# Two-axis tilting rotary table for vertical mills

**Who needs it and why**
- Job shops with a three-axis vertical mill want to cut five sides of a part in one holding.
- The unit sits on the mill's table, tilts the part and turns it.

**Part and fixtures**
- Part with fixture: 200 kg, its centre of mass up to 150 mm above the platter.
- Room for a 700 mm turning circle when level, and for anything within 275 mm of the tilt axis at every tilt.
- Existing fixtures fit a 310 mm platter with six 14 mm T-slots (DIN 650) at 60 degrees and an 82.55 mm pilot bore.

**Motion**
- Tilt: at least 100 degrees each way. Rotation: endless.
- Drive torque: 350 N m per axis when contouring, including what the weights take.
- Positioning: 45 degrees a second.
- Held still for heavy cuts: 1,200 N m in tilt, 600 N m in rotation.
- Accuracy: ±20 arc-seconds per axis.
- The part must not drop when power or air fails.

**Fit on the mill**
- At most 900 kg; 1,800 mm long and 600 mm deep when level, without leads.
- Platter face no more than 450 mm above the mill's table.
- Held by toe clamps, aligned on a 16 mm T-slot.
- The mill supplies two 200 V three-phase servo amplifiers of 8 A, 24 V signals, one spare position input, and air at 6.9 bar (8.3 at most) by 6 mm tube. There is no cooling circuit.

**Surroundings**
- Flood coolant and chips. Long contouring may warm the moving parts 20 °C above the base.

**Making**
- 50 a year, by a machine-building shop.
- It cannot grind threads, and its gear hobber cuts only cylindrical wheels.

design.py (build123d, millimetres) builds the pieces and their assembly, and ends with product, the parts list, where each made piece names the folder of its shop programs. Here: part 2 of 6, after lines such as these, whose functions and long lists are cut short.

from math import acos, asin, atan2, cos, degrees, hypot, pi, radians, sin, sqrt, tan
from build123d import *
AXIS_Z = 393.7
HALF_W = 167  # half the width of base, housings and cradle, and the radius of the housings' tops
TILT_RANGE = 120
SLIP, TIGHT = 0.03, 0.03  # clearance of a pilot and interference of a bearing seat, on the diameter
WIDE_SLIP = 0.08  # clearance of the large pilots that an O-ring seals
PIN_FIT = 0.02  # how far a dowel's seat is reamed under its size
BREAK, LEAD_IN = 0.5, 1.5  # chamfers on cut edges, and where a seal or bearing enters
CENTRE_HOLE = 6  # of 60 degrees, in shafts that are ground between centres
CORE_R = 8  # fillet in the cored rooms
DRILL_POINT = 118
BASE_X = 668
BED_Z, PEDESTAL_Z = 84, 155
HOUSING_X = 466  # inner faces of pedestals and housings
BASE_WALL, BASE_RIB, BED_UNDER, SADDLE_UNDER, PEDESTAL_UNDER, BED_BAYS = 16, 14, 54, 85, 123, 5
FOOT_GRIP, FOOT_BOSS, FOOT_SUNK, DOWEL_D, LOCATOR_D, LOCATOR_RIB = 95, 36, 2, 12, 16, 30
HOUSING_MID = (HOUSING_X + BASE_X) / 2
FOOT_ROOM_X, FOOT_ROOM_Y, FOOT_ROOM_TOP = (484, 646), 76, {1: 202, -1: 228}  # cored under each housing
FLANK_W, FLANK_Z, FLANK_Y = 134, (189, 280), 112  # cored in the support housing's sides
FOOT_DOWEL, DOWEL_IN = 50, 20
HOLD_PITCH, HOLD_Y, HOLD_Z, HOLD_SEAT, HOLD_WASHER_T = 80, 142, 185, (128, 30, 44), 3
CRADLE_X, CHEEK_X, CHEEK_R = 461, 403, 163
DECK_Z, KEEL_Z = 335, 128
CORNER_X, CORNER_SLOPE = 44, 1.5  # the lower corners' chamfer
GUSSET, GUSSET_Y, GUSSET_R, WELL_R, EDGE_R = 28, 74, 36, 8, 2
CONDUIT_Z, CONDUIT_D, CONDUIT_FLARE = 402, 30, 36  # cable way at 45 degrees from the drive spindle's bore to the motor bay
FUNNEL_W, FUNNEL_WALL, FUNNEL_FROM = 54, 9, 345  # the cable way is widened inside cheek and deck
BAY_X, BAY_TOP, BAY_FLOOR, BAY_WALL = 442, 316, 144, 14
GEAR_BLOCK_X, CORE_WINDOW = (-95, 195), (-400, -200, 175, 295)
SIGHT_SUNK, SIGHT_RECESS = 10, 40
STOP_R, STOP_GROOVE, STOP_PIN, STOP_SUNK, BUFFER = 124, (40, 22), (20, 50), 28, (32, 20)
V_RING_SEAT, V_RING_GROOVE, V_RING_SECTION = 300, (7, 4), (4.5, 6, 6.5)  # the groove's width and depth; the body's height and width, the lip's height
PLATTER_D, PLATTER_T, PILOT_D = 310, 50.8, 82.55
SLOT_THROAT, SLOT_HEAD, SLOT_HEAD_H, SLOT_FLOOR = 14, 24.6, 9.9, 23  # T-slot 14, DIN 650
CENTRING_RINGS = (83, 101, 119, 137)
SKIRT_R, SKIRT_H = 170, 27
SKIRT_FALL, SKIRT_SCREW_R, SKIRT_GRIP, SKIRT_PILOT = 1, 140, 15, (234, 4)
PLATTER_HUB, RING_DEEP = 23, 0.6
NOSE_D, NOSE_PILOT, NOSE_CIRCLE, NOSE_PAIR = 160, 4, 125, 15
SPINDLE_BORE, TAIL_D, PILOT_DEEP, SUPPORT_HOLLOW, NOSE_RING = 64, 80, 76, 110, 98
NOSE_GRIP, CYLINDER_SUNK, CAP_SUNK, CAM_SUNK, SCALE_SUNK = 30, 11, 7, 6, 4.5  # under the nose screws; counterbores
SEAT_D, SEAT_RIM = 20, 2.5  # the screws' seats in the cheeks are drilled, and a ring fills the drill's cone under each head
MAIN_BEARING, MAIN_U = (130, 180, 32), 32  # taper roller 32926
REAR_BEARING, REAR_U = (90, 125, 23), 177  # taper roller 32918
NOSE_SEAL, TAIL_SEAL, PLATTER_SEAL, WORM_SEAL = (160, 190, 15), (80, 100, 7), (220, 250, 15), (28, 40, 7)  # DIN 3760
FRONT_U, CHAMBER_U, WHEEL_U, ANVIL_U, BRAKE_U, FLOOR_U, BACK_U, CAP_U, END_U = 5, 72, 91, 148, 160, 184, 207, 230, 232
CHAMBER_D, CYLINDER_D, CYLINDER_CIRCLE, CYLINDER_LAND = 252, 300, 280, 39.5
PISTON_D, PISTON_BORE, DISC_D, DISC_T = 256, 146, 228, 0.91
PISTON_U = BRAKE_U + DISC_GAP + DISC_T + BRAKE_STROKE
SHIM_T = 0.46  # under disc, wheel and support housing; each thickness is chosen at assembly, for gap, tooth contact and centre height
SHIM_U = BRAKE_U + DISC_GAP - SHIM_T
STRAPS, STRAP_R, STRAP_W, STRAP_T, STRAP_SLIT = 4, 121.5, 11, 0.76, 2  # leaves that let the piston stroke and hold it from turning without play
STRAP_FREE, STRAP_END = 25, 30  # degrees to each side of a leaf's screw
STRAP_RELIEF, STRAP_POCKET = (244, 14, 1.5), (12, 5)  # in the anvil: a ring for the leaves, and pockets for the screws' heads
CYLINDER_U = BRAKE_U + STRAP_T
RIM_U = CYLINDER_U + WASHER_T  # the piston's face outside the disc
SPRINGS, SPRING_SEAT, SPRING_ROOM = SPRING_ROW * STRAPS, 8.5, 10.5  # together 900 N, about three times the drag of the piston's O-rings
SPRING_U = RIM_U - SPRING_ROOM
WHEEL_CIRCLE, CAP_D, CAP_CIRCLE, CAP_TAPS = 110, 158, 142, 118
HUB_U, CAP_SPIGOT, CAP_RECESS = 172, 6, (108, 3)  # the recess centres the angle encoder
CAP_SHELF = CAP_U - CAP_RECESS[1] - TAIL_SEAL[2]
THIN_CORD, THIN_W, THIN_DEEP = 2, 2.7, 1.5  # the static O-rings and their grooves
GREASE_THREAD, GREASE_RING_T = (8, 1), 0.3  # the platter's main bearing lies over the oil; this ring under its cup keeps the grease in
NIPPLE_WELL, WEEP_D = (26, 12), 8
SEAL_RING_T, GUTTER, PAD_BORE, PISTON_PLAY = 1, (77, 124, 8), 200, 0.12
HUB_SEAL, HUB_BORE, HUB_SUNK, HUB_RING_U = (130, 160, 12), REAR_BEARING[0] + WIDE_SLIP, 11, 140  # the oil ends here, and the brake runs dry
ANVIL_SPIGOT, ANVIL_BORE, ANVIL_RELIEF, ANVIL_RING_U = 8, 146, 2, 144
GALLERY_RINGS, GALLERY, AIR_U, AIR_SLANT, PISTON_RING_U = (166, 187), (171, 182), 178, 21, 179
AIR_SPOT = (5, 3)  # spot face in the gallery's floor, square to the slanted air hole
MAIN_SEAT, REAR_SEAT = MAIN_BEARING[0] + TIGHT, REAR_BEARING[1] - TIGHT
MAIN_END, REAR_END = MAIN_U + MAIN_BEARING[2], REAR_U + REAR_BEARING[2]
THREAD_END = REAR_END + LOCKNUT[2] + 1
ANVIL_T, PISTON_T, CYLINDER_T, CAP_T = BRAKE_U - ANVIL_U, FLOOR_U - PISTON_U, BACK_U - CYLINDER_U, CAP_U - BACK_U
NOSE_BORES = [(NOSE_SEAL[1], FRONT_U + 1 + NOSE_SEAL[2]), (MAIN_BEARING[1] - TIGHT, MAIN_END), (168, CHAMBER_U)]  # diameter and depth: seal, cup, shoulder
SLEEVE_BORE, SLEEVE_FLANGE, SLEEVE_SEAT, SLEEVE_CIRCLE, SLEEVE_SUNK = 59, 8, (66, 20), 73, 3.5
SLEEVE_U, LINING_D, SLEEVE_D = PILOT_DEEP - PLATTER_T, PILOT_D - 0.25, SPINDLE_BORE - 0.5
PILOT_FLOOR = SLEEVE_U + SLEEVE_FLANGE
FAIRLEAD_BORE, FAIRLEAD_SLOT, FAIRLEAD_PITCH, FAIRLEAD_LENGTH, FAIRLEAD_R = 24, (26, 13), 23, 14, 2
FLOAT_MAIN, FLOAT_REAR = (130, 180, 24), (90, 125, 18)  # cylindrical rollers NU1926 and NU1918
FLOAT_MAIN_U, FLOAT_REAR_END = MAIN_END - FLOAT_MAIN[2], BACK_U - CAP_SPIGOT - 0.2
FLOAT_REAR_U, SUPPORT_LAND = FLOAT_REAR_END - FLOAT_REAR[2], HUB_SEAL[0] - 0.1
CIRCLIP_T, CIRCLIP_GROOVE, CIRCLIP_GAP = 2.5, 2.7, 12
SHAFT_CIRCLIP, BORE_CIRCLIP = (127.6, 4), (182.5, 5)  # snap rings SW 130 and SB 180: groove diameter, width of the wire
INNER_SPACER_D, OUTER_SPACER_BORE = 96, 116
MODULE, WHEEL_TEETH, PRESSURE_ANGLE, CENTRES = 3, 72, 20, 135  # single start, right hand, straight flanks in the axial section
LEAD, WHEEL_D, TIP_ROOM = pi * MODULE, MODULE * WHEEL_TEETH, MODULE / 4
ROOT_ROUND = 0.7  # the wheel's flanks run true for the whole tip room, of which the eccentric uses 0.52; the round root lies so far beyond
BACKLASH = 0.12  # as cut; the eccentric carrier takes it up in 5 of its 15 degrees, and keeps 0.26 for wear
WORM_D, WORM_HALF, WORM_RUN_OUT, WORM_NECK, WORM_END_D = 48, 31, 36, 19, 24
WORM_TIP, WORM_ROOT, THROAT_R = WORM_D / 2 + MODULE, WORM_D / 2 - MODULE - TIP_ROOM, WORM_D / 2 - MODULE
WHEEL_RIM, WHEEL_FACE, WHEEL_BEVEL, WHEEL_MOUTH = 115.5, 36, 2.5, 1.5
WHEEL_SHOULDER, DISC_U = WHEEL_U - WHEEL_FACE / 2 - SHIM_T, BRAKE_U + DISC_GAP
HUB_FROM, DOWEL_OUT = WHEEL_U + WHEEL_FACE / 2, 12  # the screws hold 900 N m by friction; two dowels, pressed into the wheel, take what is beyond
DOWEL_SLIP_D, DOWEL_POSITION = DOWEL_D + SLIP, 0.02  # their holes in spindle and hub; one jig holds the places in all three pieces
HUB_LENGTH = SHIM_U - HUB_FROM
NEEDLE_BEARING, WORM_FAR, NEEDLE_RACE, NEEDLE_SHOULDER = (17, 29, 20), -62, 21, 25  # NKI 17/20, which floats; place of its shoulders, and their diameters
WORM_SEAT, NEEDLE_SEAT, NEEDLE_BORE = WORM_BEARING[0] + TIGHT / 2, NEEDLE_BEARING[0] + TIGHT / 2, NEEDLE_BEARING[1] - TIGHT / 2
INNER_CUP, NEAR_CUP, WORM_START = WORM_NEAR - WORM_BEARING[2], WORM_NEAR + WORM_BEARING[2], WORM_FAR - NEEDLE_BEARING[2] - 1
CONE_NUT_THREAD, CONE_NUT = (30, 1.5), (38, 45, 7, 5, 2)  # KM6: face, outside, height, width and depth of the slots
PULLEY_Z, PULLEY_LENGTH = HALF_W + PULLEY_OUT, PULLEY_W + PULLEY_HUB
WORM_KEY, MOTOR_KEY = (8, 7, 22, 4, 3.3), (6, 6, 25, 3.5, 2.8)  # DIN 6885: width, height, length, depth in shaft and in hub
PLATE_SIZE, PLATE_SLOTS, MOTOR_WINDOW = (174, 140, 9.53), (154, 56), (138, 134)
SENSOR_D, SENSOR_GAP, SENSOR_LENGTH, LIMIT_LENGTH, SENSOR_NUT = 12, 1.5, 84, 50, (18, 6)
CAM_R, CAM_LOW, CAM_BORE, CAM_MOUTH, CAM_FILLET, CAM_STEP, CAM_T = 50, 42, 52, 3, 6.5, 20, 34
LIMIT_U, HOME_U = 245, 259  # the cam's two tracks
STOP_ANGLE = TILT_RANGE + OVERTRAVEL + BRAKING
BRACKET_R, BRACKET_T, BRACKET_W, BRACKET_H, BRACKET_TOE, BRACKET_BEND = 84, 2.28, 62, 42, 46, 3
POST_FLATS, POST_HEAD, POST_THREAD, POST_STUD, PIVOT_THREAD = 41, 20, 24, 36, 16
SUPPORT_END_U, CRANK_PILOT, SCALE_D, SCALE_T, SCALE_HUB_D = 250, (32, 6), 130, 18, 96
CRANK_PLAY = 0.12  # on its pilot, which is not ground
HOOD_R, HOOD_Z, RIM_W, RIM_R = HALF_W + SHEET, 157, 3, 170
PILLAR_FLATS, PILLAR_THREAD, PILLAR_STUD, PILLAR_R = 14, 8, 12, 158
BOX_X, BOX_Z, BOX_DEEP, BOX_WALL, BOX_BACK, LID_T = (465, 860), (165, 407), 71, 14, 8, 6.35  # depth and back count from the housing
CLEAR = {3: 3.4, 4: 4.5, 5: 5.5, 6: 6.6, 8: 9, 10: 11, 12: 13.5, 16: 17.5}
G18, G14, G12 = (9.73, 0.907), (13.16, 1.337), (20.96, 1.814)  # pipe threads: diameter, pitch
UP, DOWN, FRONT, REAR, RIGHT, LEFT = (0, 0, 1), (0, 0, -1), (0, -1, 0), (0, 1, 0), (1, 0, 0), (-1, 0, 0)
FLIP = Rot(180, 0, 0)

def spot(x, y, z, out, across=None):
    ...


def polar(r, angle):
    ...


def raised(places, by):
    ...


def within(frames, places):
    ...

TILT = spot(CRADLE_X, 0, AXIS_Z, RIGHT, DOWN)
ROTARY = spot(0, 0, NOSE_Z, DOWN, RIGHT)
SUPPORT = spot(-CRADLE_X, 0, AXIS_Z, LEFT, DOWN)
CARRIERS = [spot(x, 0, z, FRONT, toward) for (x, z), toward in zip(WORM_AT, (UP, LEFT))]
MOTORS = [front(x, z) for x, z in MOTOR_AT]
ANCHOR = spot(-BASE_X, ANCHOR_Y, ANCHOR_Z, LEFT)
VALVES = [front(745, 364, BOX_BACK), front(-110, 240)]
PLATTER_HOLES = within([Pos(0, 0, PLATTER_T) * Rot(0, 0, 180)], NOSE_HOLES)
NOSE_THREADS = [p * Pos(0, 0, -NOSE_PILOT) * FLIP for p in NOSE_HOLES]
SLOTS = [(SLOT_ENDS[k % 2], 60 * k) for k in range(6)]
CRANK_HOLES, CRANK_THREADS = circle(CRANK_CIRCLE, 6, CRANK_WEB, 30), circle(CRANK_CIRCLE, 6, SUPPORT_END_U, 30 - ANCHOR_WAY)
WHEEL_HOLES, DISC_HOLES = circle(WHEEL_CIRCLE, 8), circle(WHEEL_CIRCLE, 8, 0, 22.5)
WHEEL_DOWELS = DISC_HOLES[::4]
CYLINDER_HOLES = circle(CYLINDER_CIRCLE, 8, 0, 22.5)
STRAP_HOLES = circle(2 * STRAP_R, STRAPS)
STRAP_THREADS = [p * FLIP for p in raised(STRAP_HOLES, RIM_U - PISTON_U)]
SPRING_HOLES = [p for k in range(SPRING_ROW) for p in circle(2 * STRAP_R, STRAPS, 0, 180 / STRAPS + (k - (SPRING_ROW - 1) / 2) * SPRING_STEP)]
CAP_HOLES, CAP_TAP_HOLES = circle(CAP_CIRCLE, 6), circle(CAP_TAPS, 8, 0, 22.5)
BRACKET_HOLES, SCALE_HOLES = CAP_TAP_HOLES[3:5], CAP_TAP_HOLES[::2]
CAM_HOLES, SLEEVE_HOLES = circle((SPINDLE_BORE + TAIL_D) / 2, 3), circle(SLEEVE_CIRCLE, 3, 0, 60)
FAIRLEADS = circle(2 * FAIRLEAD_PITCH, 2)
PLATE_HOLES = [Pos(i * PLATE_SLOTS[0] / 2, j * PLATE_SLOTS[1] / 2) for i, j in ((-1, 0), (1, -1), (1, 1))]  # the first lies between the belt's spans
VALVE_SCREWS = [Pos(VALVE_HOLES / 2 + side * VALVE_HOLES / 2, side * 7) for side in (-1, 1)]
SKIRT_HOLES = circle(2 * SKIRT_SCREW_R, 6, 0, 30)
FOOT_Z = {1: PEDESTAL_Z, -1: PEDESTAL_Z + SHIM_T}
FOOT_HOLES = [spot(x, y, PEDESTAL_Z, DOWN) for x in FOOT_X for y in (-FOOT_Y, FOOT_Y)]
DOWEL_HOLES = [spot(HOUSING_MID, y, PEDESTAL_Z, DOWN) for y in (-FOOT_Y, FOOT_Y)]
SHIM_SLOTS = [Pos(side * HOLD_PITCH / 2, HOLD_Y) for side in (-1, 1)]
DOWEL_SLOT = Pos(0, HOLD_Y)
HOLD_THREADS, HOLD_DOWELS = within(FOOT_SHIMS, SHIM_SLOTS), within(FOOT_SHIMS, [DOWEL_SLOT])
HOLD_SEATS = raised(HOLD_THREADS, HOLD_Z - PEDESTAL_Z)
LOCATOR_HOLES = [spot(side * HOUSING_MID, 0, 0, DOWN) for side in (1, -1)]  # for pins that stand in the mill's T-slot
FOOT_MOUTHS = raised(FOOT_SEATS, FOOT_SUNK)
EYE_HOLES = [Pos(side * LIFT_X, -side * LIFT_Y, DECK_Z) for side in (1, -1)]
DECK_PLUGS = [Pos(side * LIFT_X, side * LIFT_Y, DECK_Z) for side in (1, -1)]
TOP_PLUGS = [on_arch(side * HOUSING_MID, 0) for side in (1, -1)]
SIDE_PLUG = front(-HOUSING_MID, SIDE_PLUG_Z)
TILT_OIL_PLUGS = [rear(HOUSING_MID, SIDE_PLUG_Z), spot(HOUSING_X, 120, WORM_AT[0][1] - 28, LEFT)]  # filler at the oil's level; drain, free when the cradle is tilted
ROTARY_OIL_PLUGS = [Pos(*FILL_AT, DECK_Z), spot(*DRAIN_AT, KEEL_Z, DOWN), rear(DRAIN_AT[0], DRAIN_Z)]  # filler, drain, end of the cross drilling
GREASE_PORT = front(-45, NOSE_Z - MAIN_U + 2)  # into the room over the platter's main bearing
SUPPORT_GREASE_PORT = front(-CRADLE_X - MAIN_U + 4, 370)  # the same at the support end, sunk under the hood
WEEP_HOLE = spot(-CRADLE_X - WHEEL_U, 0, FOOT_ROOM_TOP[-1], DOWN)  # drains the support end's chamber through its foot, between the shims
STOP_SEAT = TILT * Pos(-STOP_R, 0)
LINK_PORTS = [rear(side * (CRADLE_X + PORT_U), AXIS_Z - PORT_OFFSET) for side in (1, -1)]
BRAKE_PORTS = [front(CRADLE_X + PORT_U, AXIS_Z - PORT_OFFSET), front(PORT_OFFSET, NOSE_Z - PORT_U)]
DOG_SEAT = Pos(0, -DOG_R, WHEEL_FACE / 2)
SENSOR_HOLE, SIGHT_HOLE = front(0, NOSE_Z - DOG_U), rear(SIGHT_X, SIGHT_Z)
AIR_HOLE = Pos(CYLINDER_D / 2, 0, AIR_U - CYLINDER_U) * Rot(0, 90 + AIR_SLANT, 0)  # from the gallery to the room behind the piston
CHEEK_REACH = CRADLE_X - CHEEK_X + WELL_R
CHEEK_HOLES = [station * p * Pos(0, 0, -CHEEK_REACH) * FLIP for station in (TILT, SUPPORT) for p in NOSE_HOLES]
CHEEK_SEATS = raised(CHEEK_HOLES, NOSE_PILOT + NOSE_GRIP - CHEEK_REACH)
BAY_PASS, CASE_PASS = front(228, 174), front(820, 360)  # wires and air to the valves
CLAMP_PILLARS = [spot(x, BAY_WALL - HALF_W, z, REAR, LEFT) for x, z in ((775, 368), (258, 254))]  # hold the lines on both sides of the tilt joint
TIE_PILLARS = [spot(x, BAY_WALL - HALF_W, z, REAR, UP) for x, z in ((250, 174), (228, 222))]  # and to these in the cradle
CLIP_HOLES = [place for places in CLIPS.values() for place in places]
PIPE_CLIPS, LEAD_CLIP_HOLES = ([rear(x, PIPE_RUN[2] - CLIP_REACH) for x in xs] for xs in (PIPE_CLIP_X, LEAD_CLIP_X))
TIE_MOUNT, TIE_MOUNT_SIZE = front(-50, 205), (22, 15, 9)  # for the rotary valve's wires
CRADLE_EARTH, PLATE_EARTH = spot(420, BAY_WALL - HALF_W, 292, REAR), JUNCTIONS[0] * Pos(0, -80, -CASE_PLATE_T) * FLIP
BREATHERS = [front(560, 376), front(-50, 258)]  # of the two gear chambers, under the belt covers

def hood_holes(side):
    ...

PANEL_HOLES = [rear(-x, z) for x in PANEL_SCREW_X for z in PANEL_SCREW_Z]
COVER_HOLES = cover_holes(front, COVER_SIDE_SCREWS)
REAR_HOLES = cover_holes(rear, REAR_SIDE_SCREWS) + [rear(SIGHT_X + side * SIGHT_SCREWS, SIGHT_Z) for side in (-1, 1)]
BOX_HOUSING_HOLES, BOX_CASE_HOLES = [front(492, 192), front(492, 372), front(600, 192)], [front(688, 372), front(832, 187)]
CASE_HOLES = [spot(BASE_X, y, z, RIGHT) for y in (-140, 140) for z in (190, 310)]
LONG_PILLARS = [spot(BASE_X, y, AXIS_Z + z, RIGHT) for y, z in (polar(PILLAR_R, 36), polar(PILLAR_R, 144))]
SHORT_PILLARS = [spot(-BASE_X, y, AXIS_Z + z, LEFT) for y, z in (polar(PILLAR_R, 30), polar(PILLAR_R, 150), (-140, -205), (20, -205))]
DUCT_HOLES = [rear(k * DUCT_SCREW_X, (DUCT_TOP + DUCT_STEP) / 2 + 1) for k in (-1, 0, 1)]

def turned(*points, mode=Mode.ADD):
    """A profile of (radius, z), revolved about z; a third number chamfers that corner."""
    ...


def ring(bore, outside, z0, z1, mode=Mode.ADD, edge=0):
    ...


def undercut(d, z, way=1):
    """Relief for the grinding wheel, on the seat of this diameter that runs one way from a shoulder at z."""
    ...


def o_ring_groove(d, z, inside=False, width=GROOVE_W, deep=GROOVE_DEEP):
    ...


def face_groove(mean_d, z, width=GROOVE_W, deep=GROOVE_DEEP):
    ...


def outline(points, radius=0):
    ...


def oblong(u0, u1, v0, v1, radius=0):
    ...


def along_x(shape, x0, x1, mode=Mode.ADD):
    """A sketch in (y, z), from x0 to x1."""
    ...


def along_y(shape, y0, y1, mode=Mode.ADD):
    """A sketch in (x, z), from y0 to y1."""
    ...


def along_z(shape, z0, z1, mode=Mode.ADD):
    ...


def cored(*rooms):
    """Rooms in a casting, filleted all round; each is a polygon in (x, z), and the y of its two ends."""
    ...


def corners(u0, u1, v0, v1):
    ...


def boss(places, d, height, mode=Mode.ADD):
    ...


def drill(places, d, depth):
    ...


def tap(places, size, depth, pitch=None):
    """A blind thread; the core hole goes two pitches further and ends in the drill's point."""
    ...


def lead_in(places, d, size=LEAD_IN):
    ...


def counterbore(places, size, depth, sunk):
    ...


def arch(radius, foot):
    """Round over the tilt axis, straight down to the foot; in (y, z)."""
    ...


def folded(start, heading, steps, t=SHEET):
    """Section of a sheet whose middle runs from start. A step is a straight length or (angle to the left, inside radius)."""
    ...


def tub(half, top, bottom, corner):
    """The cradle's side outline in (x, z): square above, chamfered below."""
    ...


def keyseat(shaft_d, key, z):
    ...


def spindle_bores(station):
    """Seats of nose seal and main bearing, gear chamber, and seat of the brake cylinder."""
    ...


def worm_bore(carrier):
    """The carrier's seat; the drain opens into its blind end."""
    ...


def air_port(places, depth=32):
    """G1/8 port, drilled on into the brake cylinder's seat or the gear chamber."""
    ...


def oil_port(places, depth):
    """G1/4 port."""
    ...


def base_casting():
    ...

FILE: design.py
def make_base():
    with BuildPart() as base:
        add(base_casting())
        chamfer(base.edges().filter_by(lambda e: abs(e.center().X) > BASE_X - BREAK), BREAK)  # round the milled ends
        counterbore(FOOT_MOUTHS, 16, FOOT_GRIP + FOOT_SUNK, FOOT_SUNK)
        boss(DOWEL_HOLES, DOWEL_D - PIN_FIT, PEDESTAL_Z - PEDESTAL_UNDER, Mode.SUBTRACT)
        tap(HOLD_THREADS, 16, 31)
        drill(HOLD_DOWELS, DOWEL_D - PIN_FIT, DOWEL_IN + 2)
        drill(LOCATOR_HOLES, LOCATOR_D, 20)
        tap([ANCHOR], POST_THREAD, 42)
        tap(DUCT_HOLES + PIPE_CLIPS + LEAD_CLIP_HOLES, 5, 10)
    return base.part


def make_foot_shim():
    """Slid in from the side, past the screws and the dowel."""
    with BuildPart() as shim:
        with BuildSketch():
            add(oblong(HOUSING_X - HOUSING_MID, BASE_X - HOUSING_MID, FOOT_ROOM_Y, HALF_W, 2))
            for x, y, _ in (slot.position for slot in (*SHIM_SLOTS, DOWEL_SLOT)):
                SlotCenterPoint((x, FOOT_ROOM_Y), (x, y), CLEAR[16], mode=Mode.SUBTRACT)
        extrude(amount=SHIM_T)
    return shim.part


def flank_outline(width, z0, z1):
    return corners(-HOUSING_MID - width / 2, width / 2 - HOUSING_MID, z0, z1)


def stop_groove():
    """The buffer meets its ends at the stop angle."""
    width, deep = STOP_GROOVE
    half = STOP_ANGLE - degrees((width - BUFFER[0]) / 2 / STOP_R)
    with BuildSketch(Plane(TILT * Pos(0, 0, FRONT_U))) as groove:
        SlotArc(Edge.make_circle(STOP_R, start_angle=180 - half, end_angle=180 + half), width)
    extrude(groove.sketch, deep, dir=RIGHT, mode=Mode.SUBTRACT)


def housing_casting(side):
    """Arch with its drip rim and a cored foot."""
    with BuildPart() as housing:
        along_x(arch(HALF_W, FOOT_Z[side]), side * HOUSING_X, side * BASE_X)
        with BuildSketch() as rim:
            add(arch(RIM_R, PEDESTAL_Z))
            add(oblong(-RIM_R, RIM_R, 0, BOX_Z[1] + 1), mode=Mode.SUBTRACT)
        along_x(rim.sketch, side * HOUSING_X, side * (HOUSING_X + RIM_W))
        chamfer(housing.edges().filter_by(GeomType.CIRCLE).group_by(SortBy.RADIUS)[-1], BREAK)
        cored((corners(side * FOOT_ROOM_X[0], side * FOOT_ROOM_X[1], PEDESTAL_Z - 2 * CORE_R, FOOT_ROOM_TOP[side]), -FOOT_ROOM_Y, FOOT_ROOM_Y))
        if side > 0:
            stop_groove()
        else:  # cored flanks behind the hood
            cored(*((flank_outline(FLANK_W, *FLANK_Z), face * FLANK_Y, face * (HALF_W + 2 * CORE_R)) for face in (-1, 1)))
    return housing.part


def v_ring_groove(beyond=0):
    width, deep = V_RING_GROOVE
    return corners(V_RING_SEAT / 2, V_RING_SEAT / 2 + width, FRONT_U - beyond, FRONT_U + deep)


def housing_holes(side):
    """What both end housings have: spindle bores, the V-ring's seat and the holes for hood, sling and air."""
    station = TILT if side > 0 else SUPPORT
    spindle_bores(station)
    with BuildPart(mode=Mode.PRIVATE) as groove:
        turned(*v_ring_groove())
    add(station * groove.part, mode=Mode.SUBTRACT)
    tap(hood_holes(side), 5, 10)
    tap([TOP_PLUGS[side < 0]], 12, 22)
    air_port([LINK_PORTS[side < 0]])


def nose_edges(housing):
    """The straight edges of the face toward the cradle, which no hood covers."""
    return housing.edges().filter_by(GeomType.LINE).filter_by(lambda e: abs(e.center().X) < HOUSING_X + BREAK and e.center().Z < AXIS_Z and e.length > HALF_W)


def make_drive_housing():
    with BuildPart() as housing:
        add(housing_casting(1))
        chamfer(nose_edges(housing), BREAK)
        for y in (-HALF_W, HALF_W):  # the foot's sides are broken from end to end
            along_x(outline([(y - BREAK, PEDESTAL_Z), (y, PEDESTAL_Z - BREAK), (y + BREAK, PEDESTAL_Z), (y, PEDESTAL_Z + BREAK)]), HOUSING_X, BASE_X, Mode.SUBTRACT)
        housing_holes(1)
        tap(FOOT_HOLES, 16, 28)
        drill(DOWEL_HOLES, DOWEL_D, DOWEL_IN + 2)
        worm_bore(CARRIERS[0])
        air_port(BRAKE_PORTS[:1])
        air_port(BREATHERS[:1], 45)
        oil_port(TILT_OIL_PLUGS[:1], 56)
        oil_port(TILT_OIL_PLUGS[1:], WHEEL_U - FRONT_U)
        tap(BOX_HOUSING_HOLES, 6, 12)
        tap(LONG_PILLARS, PILLAR_THREAD, PILLAR_STUD + 3)
        tap(CASE_HOLES, 8, 15)
    return housing.part


def hold_seat():
    """Milled in a flank's floor, under the washers."""
    return flank_outline(HOLD_SEAT[0], HOLD_Z, HOLD_Z + HOLD_SEAT[1])


def make_support_housing():
    with BuildPart() as housing:
        add(housing_casting(-1))
        chamfer(nose_edges(housing), BREAK)
        housing_holes(-1)
        for face in (-1, 1):
            along_y(outline(hold_seat(), CORE_R), face * (HALF_W - HOLD_SEAT[2]), face * HALF_W, Mode.SUBTRACT)
        drill(HOLD_SEATS, CLEAR[16], HOLD_Z - PEDESTAL_Z)
        boss(HOLD_DOWELS, DOWEL_D, HOLD_Z - PEDESTAL_Z, Mode.SUBTRACT)
        drill([SUPPORT_GREASE_PORT], *NIPPLE_WELL)
        tap(raised([SUPPORT_GREASE_PORT], -NIPPLE_WELL[1]), GREASE_THREAD[0], 8, GREASE_THREAD[1])
        drill([SUPPORT_GREASE_PORT], 7, 84)
        drill([WEEP_HOLE], WEEP_D, AXIS_Z - CHAMBER_D / 2 - FOOT_ROOM_TOP[-1] + 1)
        drill([SUPPORT * Pos(0, 0, FLOAT_MAIN_U)], BORE_CIRCLIP[0], CIRCLIP_GROOVE)
        tap([SIDE_PLUG], 12, 22)
        tap(PANEL_HOLES, 5, 10)
        tap(SHORT_PILLARS, PILLAR_THREAD, PILLAR_STUD + 2)
    return housing.part


def cheek_outline():
    """Round over the axis, widening to the deck; in (y, z)."""
    drop = AXIS_Z - DECK_Z
    y, z = polar(CHEEK_R, degrees(acos(CHEEK_R / hypot(HALF_W, drop)) - atan2(drop, HALF_W)))
    with BuildSketch() as shape:
        with BuildLine():
            ThreePointArc((y, AXIS_Z + z), (0, AXIS_Z + CHEEK_R), (-y, AXIS_Z + z))
            Polyline((-y, AXIS_Z + z), (-HALF_W, DECK_Z), (-HALF_W, KEEL_Z), (HALF_W, KEEL_Z), (HALF_W, DECK_Z), (y, AXIS_Z + z))
        make_face()
    return shape.sketch


def motor_window(motor):
    width, height = MOTOR_WINDOW
    return Plane(motor) * oblong(-width / 2, width / 2, -height / 2, height / 2, 10)


def bay_outline():
    return outline(tub(BAY_X, BAY_TOP, BAY_FLOOR, 38), 10)


def cradle_casting():
    top = AXIS_Z + 2 * CHEEK_R
    conduit = spot(CRADLE_X, 0, CONDUIT_Z, (1, 0, 1), (1, 0, -1))
    with BuildPart() as bays:  # motor bay and its empty twin, open to the rear
        along_y(bay_outline(), BAY_WALL - HALF_W, HALF_W)
        fillet(bays.faces().sort_by(Axis.Y)[0].edges(), 5)
        along_z(oblong(*GEAR_BLOCK_X, -HALF_W, HALF_W), KEEL_Z, DECK_Z, Mode.SUBTRACT)
        boss([Pos(0, 0, KEEL_Z)], CYLINDER_D + 2 * BAY_WALL, DECK_Z - KEEL_Z, Mode.SUBTRACT)
        drill(EYE_HOLES + DECK_PLUGS, 36, 38)
    with BuildPart() as cradle:
        along_x(cheek_outline(), -CRADLE_X, CRADLE_X)
        along_y(outline(tub(CRADLE_X, top, KEEL_Z, CORNER_X)), -HALF_W, HALF_W, Mode.INTERSECT)
        # the well between the cheeks: gussets at front and rear, a small fillet between them
        well = [(CHEEK_X - GUSSET, DECK_Z), (CHEEK_X, DECK_Z + GUSSET), (CHEEK_X, top)]
        along_y(outline(well + [(-x, z) for x, z in well[::-1]], GUSSET_R), -HALF_W, HALF_W, Mode.SUBTRACT)
        fillet(cradle.edges().filter_by(GeomType.CIRCLE).filter_by(lambda e: e.center().Z > AXIS_Z + CHEEK_R / 2), EDGE_R)
        along_y(oblong(-CHEEK_X, CHEEK_X, DECK_Z, top, WELL_R), -GUSSET_Y, GUSSET_Y, Mode.SUBTRACT)
        # swelling over the cable way
        boss(raised([conduit], -118), CONDUIT_D + 14, 62)
        boss([Pos(0, 0, DECK_Z)], SKIRT_PILOT[0] - WIDE_SLIP, SKIRT_PILOT[1])  # centres the skirt ring
        add(bays.part, mode=Mode.SUBTRACT)
        for along, flare in ((10, 1), (-150, CONDUIT_FLARE)):  # it widens downward, so that the lines lie free in it
            with BuildSketch(Plane(conduit * Pos(flare / 2, 0, along))):
                SlotCenterToCenter(flare, CONDUIT_D)
        loft(mode=Mode.SUBTRACT)
        drill([TILT], PILOT_D, CRADLE_X - BAY_X + CORE_R + 1)
        # the funnel under the spindle's bore
        x, z, low, high = CHEEK_X + FUNNEL_WALL, DECK_Z - FUNNEL_WALL, BAY_TOP - 3 * CORE_R, AXIS_Z + FUNNEL_W / 2
        cored(([(FUNNEL_FROM, low), (BAY_X - 1, low), (BAY_X - 1, high), (x, high), (x, z), (FUNNEL_FROM, z)], -FUNNEL_W / 2, FUNNEL_W / 2))
        extrude(motor_window(MOTORS[1]), -BAY_WALL - 5, mode=Mode.SUBTRACT)
        along_y(oblong(*CORE_WINDOW, 25), -HALF_W, BAY_WALL - HALF_W, Mode.SUBTRACT)
    return cradle.part


def seat_cone(d):
    """Radius and height of the drill's cone at this diameter, under a nose screw's head."""
    return d / 2, -SEAT_RIM - (SEAT_D - d) / 2 / tan(radians(DRILL_POINT / 2))


def make_seat_ring():
    bore, outside, (land, tip) = 13.7, SEAT_D - 0.3, seat_cone(14.5)  # the bore clears the fillet under the head
    with BuildPart() as washer:
        turned((bore / 2, 0), (outside / 2, 0), seat_cone(outside), (land, tip), (bore / 2, tip))
    return washer.part


def make_cradle():
    with BuildPart() as seat:
        turned((0, CHEEK_REACH), (SEAT_D / 2, CHEEK_REACH), seat_cone(SEAT_D), seat_cone(0))
    with BuildPart() as cradle:
        add(cradle_casting())
        sides = cradle.faces().filter_by(Axis.Y).sort_by(Axis.Y)
        chamfer([e for side in (sides[0], sides[-1]) for e in side.outer_wire().edges() if e.center().Z < KEEL_Z + CORNER_X], BREAK)  # keel and lower corners
        drill([TILT, SUPPORT], NOSE_D, NOSE_PILOT)
        drill(CHEEK_HOLES, CLEAR[12], CHEEK_REACH)
        with Locations(*CHEEK_SEATS):
            add(seat.part, mode=Mode.SUBTRACT)
        drill([STOP_SEAT], STOP_PIN[0] - PIN_FIT, STOP_SUNK + 1)
        spindle_bores(ROTARY)
        boss([ROTARY * Pos(0, 0, MAIN_END)], NOSE_BORES[1][0], GREASE_RING_T, Mode.SUBTRACT)
        tap([GREASE_PORT], GREASE_THREAD[0], 8, GREASE_THREAD[1])
        drill([GREASE_PORT], 7, 94)
        worm_bore(CARRIERS[1])
        drill([BAY_PASS], 28, BAY_WALL + 1)
        drill([CLAMP_PILLARS[1], *TIE_PILLARS], PILLAR_THREAD, BAY_WALL + 1)
        drill(within(MOTORS[1:], PLATE_HOLES), 6, BAY_WALL + 1)
        drill([CRADLE_EARTH], 5, BAY_WALL + 1)
        tap(within(VALVES[1:], VALVE_SCREWS), 3, 8)
        air_port(BRAKE_PORTS[1:])
        air_port(BREATHERS[1:], 55)
        oil_port(ROTARY_OIL_PLUGS[:1], 62)
        oil_port(ROTARY_OIL_PLUGS[1:2], 110)
        oil_port(ROTARY_OIL_PLUGS[2:], 125)
        drill([SENSOR_HOLE], 12, 45)  # M12x1 for the home switch
        drill([SIGHT_HOLE], SIGHT_RECESS, SIGHT_SUNK)
        drill([SIGHT_HOLE], G12[0], 25)
        drill([SIGHT_HOLE], 19, 72)
        tap(EYE_HOLES + DECK_PLUGS, 12, 24)
        tap(raised(SKIRT_HOLES, DECK_Z), 6, 13)
        tap([*COVER_HOLES, *REAR_HOLES, *CLIP_HOLES, TIE_MOUNT], 5, 10.5)
    return cradle.part


# ---------------------------------------------------------------- platter
def platter_blank():
    r, bore, hub = PLATTER_D / 2, PILOT_D / 2, PLATTER_SEAL[0] / 2
    with BuildPart() as platter:
        turned((bore, NOSE_PILOT, BREAK), (NOSE_D / 2, NOSE_PILOT), (NOSE_D / 2, 0, BREAK), (hub - 1, 0), (hub, 3), (hub, PLATTER_HUB), (r, PLATTER_HUB, BREAK),
               (r, PLATTER_T, 1), (bore, PLATTER_T, 1))
        undercut(2 * hub, PLATTER_HUB, -1)
    return platter.part


def make_platter():
    with BuildPart() as platter:
        add(platter_blank())
        for radius in CENTRING_RINGS:
            turned((radius - RING_DEEP, PLATTER_T), (radius, PLATTER_T - RING_DEEP), (radius + RING_DEEP, PLATTER_T), mode=Mode.SUBTRACT)
        # the T-slots' throats, heads and broken edges
        for width, deep, height, flare in ((SLOT_THROAT, SLOT_FLOOR, SLOT_FLOOR, 0), (SLOT_HEAD, SLOT_FLOOR, SLOT_HEAD_H, 0), (SLOT_THROAT, BREAK, 2 * BREAK, 45)):
            with BuildSketch(Plane.XY.offset(PLATTER_T - deep)):
                for radius, angle in SLOTS:
                    SlotCenterPoint(polar(PLATTER_D / 2, angle), polar(radius, angle), width)
            extrude(amount=height, taper=-flare, mode=Mode.SUBTRACT)
        counterbore(PLATTER_HOLES, 12, PLATTER_T, PLATTER_T - NOSE_PILOT - NOSE_GRIP)
        lead_in(PLATTER_HOLES, SEAT_D, BREAK)
    return platter.part


def make_skirt_ring():
    """Carries the platter's seal at its highest place. It falls outward from there, and the platter's rim overhangs it."""
    edge, seat, shelf, bore = PLATTER_D / 2 - 1, PLATTER_SEAL[1] / 2, SKIRT_H - PLATTER_SEAL[2], SKIRT_PILOT[0] / 2
    with BuildPart() as skirt:
        turned((bore + THIN_W, 0), (HALF_W - 3, 0, BREAK), (HALF_W - 3, 5), (SKIRT_R, 9), (SKIRT_R, 13), (edge, SKIRT_H - SKIRT_FALL), (seat + 4, SKIRT_H),
               (seat, SKIRT_H, 1), (seat, shelf), (bore, shelf, BREAK), (bore, THIN_DEEP), (bore + THIN_W, THIN_DEEP))
        counterbore(raised(SKIRT_HOLES, SKIRT_H), 6, SKIRT_H, SKIRT_H - SKIRT_GRIP)
    return skirt.part


# ---------------------------------------------------------------- spindles and brakes
def spindle_body(seat_u, land, shoulder, holes, end):
    """Nose, main bearing seat, the points of a land, a shoulder with eight threads, rear bearing seat, the locknut's thread and the tail."""
    nose, main, back, tail = (NOSE_D - SLIP) / 2, MAIN_SEAT / 2, REAR_BEARING[0] / 2, TAIL_D / 2
    turned((0, -NOSE_PILOT), (nose, -NOSE_PILOT, 1), (nose, MAIN_U - 6), (nose - 2, MAIN_U - 2), (main + 8, seat_u - 2), (main + 8, seat_u, BREAK),
           (main, seat_u), (main, MAIN_END), *land, (back, shoulder), (back, THREAD_END, LEAD_IN), (tail, THREAD_END), (tail, end - 2), (tail - 0.7, end), (0, end))
    for d, z in ((MAIN_SEAT, seat_u), (REAR_BEARING[0], shoulder), (TAIL_D, THREAD_END)):
        undercut(d, z)
    # the thread's relief lies under the bearing, so that the nut can preload it
    turned((back, REAR_END - 5), (back - LEAD_IN, REAR_END - 5), (back - LEAD_IN, REAR_END - 1), (back, REAR_END - 1 + LEAD_IN), mode=Mode.SUBTRACT)
    tap(NOSE_THREADS, 12, 23)
    tap(raised(holes, shoulder), 8, 17)

def make_spindle():
    bore, pilot, land = SPINDLE_BORE / 2, PILOT_D / 2, MAIN_SEAT / 2 - 1
    seat, seat_end = SLEEVE_SEAT[0] / 2, PILOT_FLOOR + SLEEVE_SEAT[1] + 2
    with BuildPart() as spindle:
        spindle_body(MAIN_U, [(land, MAIN_END + 3), (land, WHEEL_SHOULDER, BREAK)], WHEEL_SHOULDER, WHEEL_HOLES, END_U)
        turned((0, -NOSE_PILOT), (pilot + BREAK, -NOSE_PILOT), (pilot, BREAK - NOSE_PILOT), (pilot, PILOT_FLOOR, 1), (seat + BREAK, PILOT_FLOOR),
               (seat, PILOT_FLOOR + LEAD_IN), (seat, seat_end), (bore, seat_end + 2), (bore, END_U - BREAK), (bore + BREAK, END_U), (0, END_U), mode=Mode.SUBTRACT)
        face_groove(NOSE_RING, -NOSE_PILOT)
        o_ring_groove(REAR_BEARING[0], HUB_RING_U, width=THIN_W, deep=THIN_DEEP)
        tap([hole * FLIP for hole in raised(SLEEVE_HOLES, PILOT_FLOOR)], 3, 7)
        tap(raised(CAM_HOLES, END_U), 4, 9)
        drill(raised(WHEEL_DOWELS, WHEEL_SHOULDER), DOWEL_SLIP_D, DOWEL_OUT + 3)
    return spindle.part


def make_support_spindle():
    pilot, floor, land, groove, groove_end = PILOT_D / 2, SUPPORT_HOLLOW - NOSE_PILOT, SUPPORT_LAND / 2, SHAFT_CIRCLIP[0] / 2, MAIN_END + CIRCLIP_GROOVE
    spigot, tip = (CRANK_PILOT[0] - CRANK_PLAY) / 2, SUPPORT_END_U + CRANK_PILOT[1]
    with BuildPart() as spindle:
        spindle_body(FLOAT_MAIN_U, [(groove, MAIN_END), (groove, groove_end), (land, groove_end), (land, SHIM_U - 3), (land - 1, SHIM_U)], SHIM_U, DISC_HOLES,
                     SUPPORT_END_U)
        turned((0, SUPPORT_END_U), (spigot, SUPPORT_END_U), (spigot, tip, 1), (0, tip))
        turned((0, -NOSE_PILOT), (pilot + BREAK, -NOSE_PILOT), (pilot, BREAK - NOSE_PILOT), (pilot, floor, 1), (0, floor), mode=Mode.SUBTRACT)
        tap(CRANK_THREADS, 10, 20)
    return spindle.part


def make_bore_sleeve():
    """Lines the platter's spindle, through which coolant and chips drain."""
    bore, flange, seat, tube, seat_end = SLEEVE_BORE / 2, LINING_D / 2, (SLEEVE_SEAT[0] - WIDE_SLIP) / 2, SLEEVE_D / 2, PILOT_FLOOR + SLEEVE_SEAT[1]
    with BuildPart() as sleeve:
        turned((bore, SLEEVE_U, LEAD_IN), (flange, SLEEVE_U, BREAK), (flange, PILOT_FLOOR, LEAD_IN), (seat, PILOT_FLOOR), (seat, seat_end), (tube, seat_end + 3),
               (tube, END_U, BREAK), (bore, END_U, BREAK))
        o_ring_groove(SLEEVE_SEAT[0], PILOT_FLOOR + SLEEVE_SEAT[1] / 2, width=THIN_W, deep=THIN_DEEP)
        counterbore([hole * FLIP for hole in raised(SLEEVE_HOLES, SLEEVE_U)], 3, SLEEVE_FLANGE, SLEEVE_SUNK)
    return sleeve.part


def cable_guide_blank():
    with BuildPart() as blank:
        turned((0, 0), (LINING_D / 2, 0, LEAD_IN), (LINING_D / 2, FAIRLEAD_LENGTH, BREAK), (0, FAIRLEAD_LENGTH))
    return blank.part


def make_cable_guide():
    """Sits in the tilt spindle's nose. Each line turns freely in an opening of its own, clear of the others and of the iron, and its plug passes it."""
    with BuildPart() as guide:
        add(cable_guide_blank())
        with BuildSketch():
            Circle(FAIRLEAD_BORE / 2)
            with Locations(*FAIRLEADS):
                SlotOverall(*FAIRLEAD_SLOT, rotation=90)
        extrude(amount=FAIRLEAD_LENGTH, mode=Mode.SUBTRACT)
        fillet([edge for face in guide.faces().filter_by(Plane.XY) for mouth in face.inner_wires() for edge in mouth.edges()], FAIRLEAD_R)
        counterbore(raised(SLEEVE_HOLES, FAIRLEAD_LENGTH), 3, FAIRLEAD_LENGTH, SLEEVE_SUNK)
    return guide.part


def make_inner_spacer():
    """Between the support brake's disc and the rear bearing's inner ring; the locknut clamps all three."""
    with BuildPart() as spacer:
        ring(FLOAT_REAR[0] + 0.2, INNER_SPACER_D, 0, FLOAT_REAR_U - DISC_U - DISC_T, edge=0.3)
    return spacer.part


def make_outer_spacer():
    """Between the brake cylinder's shoulder and the rear bearing's outer ring, which the seal cap keeps in."""
    with BuildPart() as spacer:
        ring(OUTER_SPACER_BORE, FLOAT_REAR[1] - 0.2, 0, FLOAT_REAR_U - REAR_U, edge=BREAK)
    return spacer.part


def flank_point(r, z, side):
    """How far to one side the worm's thread reaches on this circle of the wheel, as the two roll on each other."""
    reach = acos((CENTRES - sqrt((WORM_TIP + 1.5 * TIP_ROOM) ** 2 - z**2)) / r)

    def swept(angle):
        toward = CENTRES - r * cos(angle)
        along = side * ((LEAD + BACKLASH) / 2 - worm_gap(hypot(toward, z))) + LEAD * atan2(z, toward) / (2 * pi)
        return side * (angle + (along - r * sin(angle)) / (WHEEL_D / 2))

    return polar(r, side * degrees(max(swept(reach * k / 50) for k in range(-50, 51))))


def tooth_gap():
    """Lofted through seven sections across the face; its round root wraps round the worm."""
    with BuildPart() as gap:
        for z in (k * (WHEEL_FACE + 1) / 6 for k in range(-3, 4)):
            root, floor = (CENTRES - sqrt((WORM_TIP + TIP_ROOM + more) ** 2 - z**2) for more in (0, ROOT_ROUND))
            top = WHEEL_RIM + 0.4 * (root - WHEEL_D / 2)
            right, left = ([flank_point(r, z, side) for r in (root, (root + top) / 2, top)] for side in (-1, 1))
            with BuildSketch(Plane.XY.offset(z)):
                with BuildLine():
                    ThreePointArc(*right)
                    Line(right[2], left[2])
                    ThreePointArc(*left[::-1])
                    ThreePointArc(left[0], (Vector(left[0]) + Vector(right[0])).normalized() * floor, right[0])
                make_face()
        loft()
    return gap.part


def wheel_blank():
    half, bore = WHEEL_FACE / 2, (REAR_BEARING[0] + SLIP) / 2
    with BuildPart() as blank:
        turned((bore, -half, WHEEL_MOUTH), (WHEEL_RIM, -half, WHEEL_BEVEL), (WHEEL_RIM, half, WHEEL_BEVEL), (bore, half, WHEEL_MOUTH))
    return blank.part


def make_worm_wheel():
    """Throated, so that each tooth bears on the worm along a line."""
    with BuildPart() as wheel:
        add(wheel_blank())
        Torus(CENTRES, THROAT_R, mode=Mode.SUBTRACT)
        drill(raised(WHEEL_HOLES, WHEEL_FACE / 2), CLEAR[8], WHEEL_FACE)
        drill([DOG_SEAT, *raised(WHEEL_DOWELS, WHEEL_FACE / 2)], DOWEL_D - PIN_FIT, WHEEL_FACE)  # seats of home dog and dowels
        gap = tooth_gap()
        with PolarLocations(0, WHEEL_TEETH, 180 / WHEEL_TEETH):
            add(gap, clean=False, mode=Mode.SUBTRACT)
    return wheel.part


def make_brake_hub():
    """Screwed and dowelled to the spindle through the wheel; it carries the disc, and the oil's seal runs on it."""
    bore, land = HUB_BORE / 2, HUB_SEAL[0] / 2
    with BuildPart() as hub:
        turned((bore, 3), (bore + 1, 0), (land, 0, BREAK), (land, HUB_LENGTH - 3), (land - 1, HUB_LENGTH), (bore, HUB_LENGTH, BREAK))
        counterbore(raised(WHEEL_HOLES, HUB_LENGTH), 8, HUB_LENGTH, HUB_SUNK)
        tap(raised(DISC_HOLES, HUB_LENGTH), 8, 17)
        boss(WHEEL_DOWELS, DOWEL_SLIP_D, DOWEL_OUT + 3, Mode.SUBTRACT)
    return hub.part


def hub_washer(d, t, holes=DISC_HOLES):
    with BuildPart() as washer:
        ring(REAR_BEARING[0] + 0.5, d, 0, t)
        boss(holes, CLEAR[8], t, Mode.SUBTRACT)
    return washer.part


def make_brake_disc():
    return hub_washer(DISC_D, DISC_T)


def make_disc_shim():
    return hub_washer(HUB_SEAL[0] - 3, SHIM_T)


def make_wheel_shim():
    """Brings the wheel's throat to the worm's middle."""
    with BuildPart() as shim:
        add(hub_washer(MAIN_BEARING[0] - 2, SHIM_T, WHEEL_HOLES))
        boss(WHEEL_DOWELS, DOWEL_D + 0.5, SHIM_T, Mode.SUBTRACT)
    return shim.part


def make_strap_plate():
    """Its ring is clamped between anvil and cylinder. The piston is screwed to the middle of each leaf; the springs stand between the leaves."""
    inner, outer = STRAP_R - STRAP_W / 2, STRAP_R + STRAP_W / 2 + STRAP_SLIT
    with BuildSketch() as window:
        Circle(outer)
        with PolarLocations(0, STRAPS):
            Polygon((0, 0), polar(CYLINDER_D, -STRAP_END), polar(CYLINDER_D, STRAP_END), align=None, mode=Mode.SUBTRACT)
        Circle(inner)
        fillet([v for v in window.vertices() if abs(v.Y) > 1], 3)
    with BuildPart() as plate:
        with BuildSketch():
            Circle(CYLINDER_D / 2 - 0.25)
            add(window.sketch, mode=Mode.SUBTRACT)
            with PolarLocations(0, STRAPS):
                SlotArc(Edge.make_circle(outer - STRAP_SLIT / 2, start_angle=-STRAP_FREE, end_angle=STRAP_FREE), STRAP_SLIT, mode=Mode.SUBTRACT)
        extrude(amount=STRAP_T)
        boss(STRAP_HOLES, CLEAR[6], STRAP_T, Mode.SUBTRACT)
        boss(CYLINDER_HOLES, CLEAR[8], STRAP_T, Mode.SUBTRACT)
    return plate.part


def anvil_blank():
    bore, seat, spigot, rim, pad = ANVIL_BORE / 2, HUB_SEAL[1] / 2, (CHAMBER_D - WIDE_SLIP) / 2, CYLINDER_D / 2 - 0.25, PAD_BORE / 2
    shelf, web = HUB_SEAL[2] - ANVIL_SPIGOT, ANVIL_T - ANVIL_RELIEF
    with BuildPart() as anvil:
        turned((seat, -ANVIL_SPIGOT, 1), (spigot, -ANVIL_SPIGOT, BREAK), (spigot, 0), (rim, 0, 1), (rim, ANVIL_T, 1), (pad, ANVIL_T), (pad - ANVIL_RELIEF, web),
               (bore, web, BREAK), (bore, shelf, BREAK), (seat, shelf))
        o_ring_groove(CHAMBER_D, ANVIL_RING_U - ANVIL_U, width=THIN_W, deep=THIN_DEEP)
    return anvil.part


def make_brake_anvil():
    """The brake's fixed face, and the wall between it and the gear chamber."""
    mean, width, deep = STRAP_RELIEF
    with BuildPart() as anvil:
        add(anvil_blank())
        boss(CYLINDER_HOLES, CLEAR[8], ANVIL_T, Mode.SUBTRACT)
        ring(mean - width, mean + width, ANVIL_T - deep, ANVIL_T, Mode.SUBTRACT)
        drill(raised(STRAP_HOLES, ANVIL_T), *STRAP_POCKET)
        drill(raised(SPRING_HOLES, ANVIL_T), SPRING_SEAT, BRAKE_U - SPRING_U)
    return anvil.part


def make_brake_piston():
    inner, outer, pad, rim = PISTON_BORE / 2, (PISTON_D - PISTON_PLAY) / 2, PAD_BORE / 2, RIM_U - PISTON_U
    with BuildPart() as piston:
        turned((inner, 2, BREAK), (pad - 2, 2), (pad, 0), (DISC_D / 2, 0), (DISC_D / 2 + rim, rim), (outer, rim, BREAK), (outer, PISTON_T, 0.8), (inner, PISTON_T, 0.8))
        o_ring_groove(PISTON_D, PISTON_RING_U - PISTON_U)
        o_ring_groove(PISTON_BORE, PISTON_RING_U - PISTON_U, inside=True)
        tap(STRAP_THREADS, 6, 9.5)
    return piston.part


def air_gutter():
    """The cast room behind the piston."""
    inner, outer, deep = GUTTER
    floor = FLOOR_U - CYLINDER_U
    with BuildSketch(Plane.XZ) as gutter:
        Polygon((inner, floor), (outer, floor), (outer - 0.5, floor + deep), (inner + 0.5, floor + deep), align=None)
        fillet(gutter.vertices().group_by(Axis.Y)[-1], 3)
    revolve(gutter.sketch, Axis.Z, mode=Mode.SUBTRACT)


def make_brake_cylinder():
    """Closes the housing, guides the ring piston and carries the rear bearing."""
    z = lambda u: u - CYLINDER_U
    outer, wall, hub, seat, back = (CYLINDER_D - SLIP) / 2, PISTON_D / 2, (PISTON_BORE - PISTON_PLAY) / 2, REAR_SEAT / 2, CYLINDER_T
    with BuildPart() as cylinder:
        turned((wall + 0.8, 0), (outer, 0, 1), (outer, CYLINDER_LAND), (outer - 0.5, CYLINDER_LAND + 0.5), (outer - 0.5, back, BREAK), (seat + THIN_W, back),
               (seat + THIN_W, back - THIN_DEEP), (seat, back - THIN_DEEP, 0.3), (seat, z(REAR_U)), (seat - 4.5, z(REAR_U), BREAK), (seat - 4.5, z(HUB_U)),
               (hub, z(HUB_U), LEAD_IN), (hub, z(FLOOR_U)), (wall, z(FLOOR_U)), (wall, 2))
        air_gutter()
        for u in GALLERY_RINGS:
            o_ring_groove(CYLINDER_D, z(u))
        ring(CYLINDER_D - 3, CYLINDER_D + 1, *map(z, GALLERY), Mode.SUBTRACT)
        drill([AIR_HOLE], *AIR_SPOT)
        drill([AIR_HOLE], 3.3, 30)
        counterbore(raised(CYLINDER_HOLES, back), 8, back, CYLINDER_SUNK)
        tap(raised(CAP_HOLES, back), 6, 11)
    return cylinder.part


def make_seal_cap():
    seat, spigot, shelf, recess, floor = TAIL_SEAL[1] / 2, (REAR_SEAT - WIDE_SLIP) / 2, CAP_SHELF - BACK_U, CAP_RECESS[0] / 2, CAP_T - CAP_RECESS[1]
    with BuildPart() as cap:
        turned((spigot - 1.5, -CAP_SPIGOT), (spigot, -CAP_SPIGOT, BREAK), (spigot, 0), (CAP_D / 2, 0, BREAK), (CAP_D / 2, CAP_T, 1), (recess, CAP_T, BREAK),
               (recess, floor), (seat, floor, BREAK), (seat, shelf), (seat - 3, shelf), (seat - 3, shelf - 2), (spigot - 1.5, shelf - 2))
        counterbore(raised(CAP_HOLES, CAP_T), 6, CAP_T, CAP_SUNK)
        tap(raised(CAP_TAP_HOLES, CAP_T), 4, 8)
    return cap.part


def cam_track(middle, half):
    """A lobe that reaches so many degrees to each side of its middle."""
    ends = (middle - half, middle + half)
    with BuildSketch() as track:
        with BuildLine():
            ThreePointArc(polar(CAM_R, ends[0]), polar(CAM_R, middle), polar(CAM_R, ends[1]))
            ThreePointArc(polar(CAM_LOW, ends[1]), polar(CAM_LOW, middle + 180), polar(CAM_LOW, ends[0]))
            for angle in ends:
                Line(polar(CAM_LOW, angle), polar(CAM_R, angle))
        make_face()
        fillet(track.vertices().sort_by_distance((0, 0))[:2], CAM_FILLET)
    return track.sketch


def make_home_cam():
    """One lobe keeps the limit switch closed within the range; a half moon tells on which side of home the cradle stands. The bore guides the cables."""
    r = CAM_BORE / 2
    with BuildPart() as cam:
        along_z(cam_track(90, TILT_RANGE), 0, CAM_STEP)
        along_z(cam_track(90, 90), CAM_STEP, CAM_T)
        turned((0, 0), (r + CAM_MOUTH, 0), (r, CAM_MOUTH), (r, CAM_T - CAM_MOUTH), (r + CAM_MOUTH, CAM_T), (0, CAM_T), mode=Mode.SUBTRACT)
        counterbore(raised(CAM_HOLES, CAM_T), 4, CAM_T, CAM_SUNK)
    return cam.part


def make_switch_bracket():
    """Its slot sets the switch over either track of the cam."""
    bend = BRACKET_BEND + BRACKET_T
    steps = [BRACKET_R - BRACKET_TOE - BRACKET_BEND, (-90, BRACKET_BEND), BRACKET_H - bend]
    with BuildPart() as bracket:
        along_y(folded((-BRACKET_TOE, BRACKET_T / 2), 180, steps, BRACKET_T), -BRACKET_W / 2, BRACKET_W / 2)
        boss([Pos()], 2 * CAM_R + 5, BRACKET_T, Mode.SUBTRACT)
        boss(BRACKET_HOLES, CLEAR[4], BRACKET_T, Mode.SUBTRACT)
        with BuildSketch(Plane(spot(-BRACKET_R, 0, (LIMIT_U + HOME_U) / 2 - CAP_U, LEFT, UP))):
            SlotCenterToCenter(HOME_U - LIMIT_U, SENSOR_D + 0.5)  # sensor M12 bracket
        extrude(amount=BRACKET_T, mode=Mode.SUBTRACT)
    return bracket.part


# ---------------------------------------------------------------- worm drive
def worm_gap(r):
    """Half the width of the thread's groove at a radius."""
    return LEAD / 4 + (r - WORM_D / 2) * tan(radians(PRESSURE_ANGLE))


def worm_blank():
    journal, seat, land, end = NEEDLE_SEAT / 2, WORM_SEAT / 2, WORM_SEAL[0] / 2, PULLEY_Z + PULLEY_LENGTH
    mouth, point = CENTRE_HOLE / 2, CENTRE_HOLE / 2 / tan(radians(30))
    collar, thread, thread_end = NEEDLE_RACE / 2 - 0.2, CONE_NUT_THREAD[0] / 2, NEAR_CUP + CONE_NUT[2] + 1
    with BuildPart() as worm:
        turned((0, WORM_START + point), (mouth, WORM_START), (journal, WORM_START, 1), (journal, WORM_FAR), (collar, WORM_FAR), (collar, WORM_FAR + 10),
               (WORM_NECK, -WORM_RUN_OUT - 6), (WORM_NECK, -WORM_RUN_OUT), (WORM_TIP, -WORM_HALF), (WORM_TIP, WORM_HALF), (WORM_NECK, WORM_RUN_OUT),
               (WORM_NECK, INNER_CUP, BREAK), (seat, INNER_CUP), (seat, NEAR_CUP - 3, BREAK), (land, NEAR_CUP - 3), (land, NEAR_CUP - 1), (thread, NEAR_CUP),
               (thread, thread_end - 1), (land, thread_end), (land, PULLEY_Z - 2), (land - 0.5, PULLEY_Z), ((WORM_END_D - PIN_FIT) / 2, PULLEY_Z),
               ((WORM_END_D - PIN_FIT) / 2, end, 1), (mouth, end), (0, end - point))
        undercut(NEEDLE_SEAT, WORM_FAR, -1)
        undercut(WORM_SEAT, INNER_CUP)
    return worm.part


def make_worm():
    over = WORM_TIP + 1
    with BuildPart() as groove:
        with BuildLine():
            Helix(LEAD, LEAD, WORM_D / 2)
        with BuildSketch(Plane.XZ):
            Polygon((WORM_ROOT, -worm_gap(WORM_ROOT)), (over, -worm_gap(over)), (over, worm_gap(over)), (WORM_ROOT, worm_gap(WORM_ROOT)), align=None)
        sweep(is_frenet=True)
    with BuildPart() as worm:
        add(worm_blank())
        for k in range(-5, 5):
            add(Pos(0, 0, k * LEAD) * groove.part, mode=Mode.SUBTRACT)
        keyseat(WORM_END_D, WORM_KEY, PULLEY_Z + PULLEY_LENGTH / 2)  # keyed shaft 24
    return worm.part
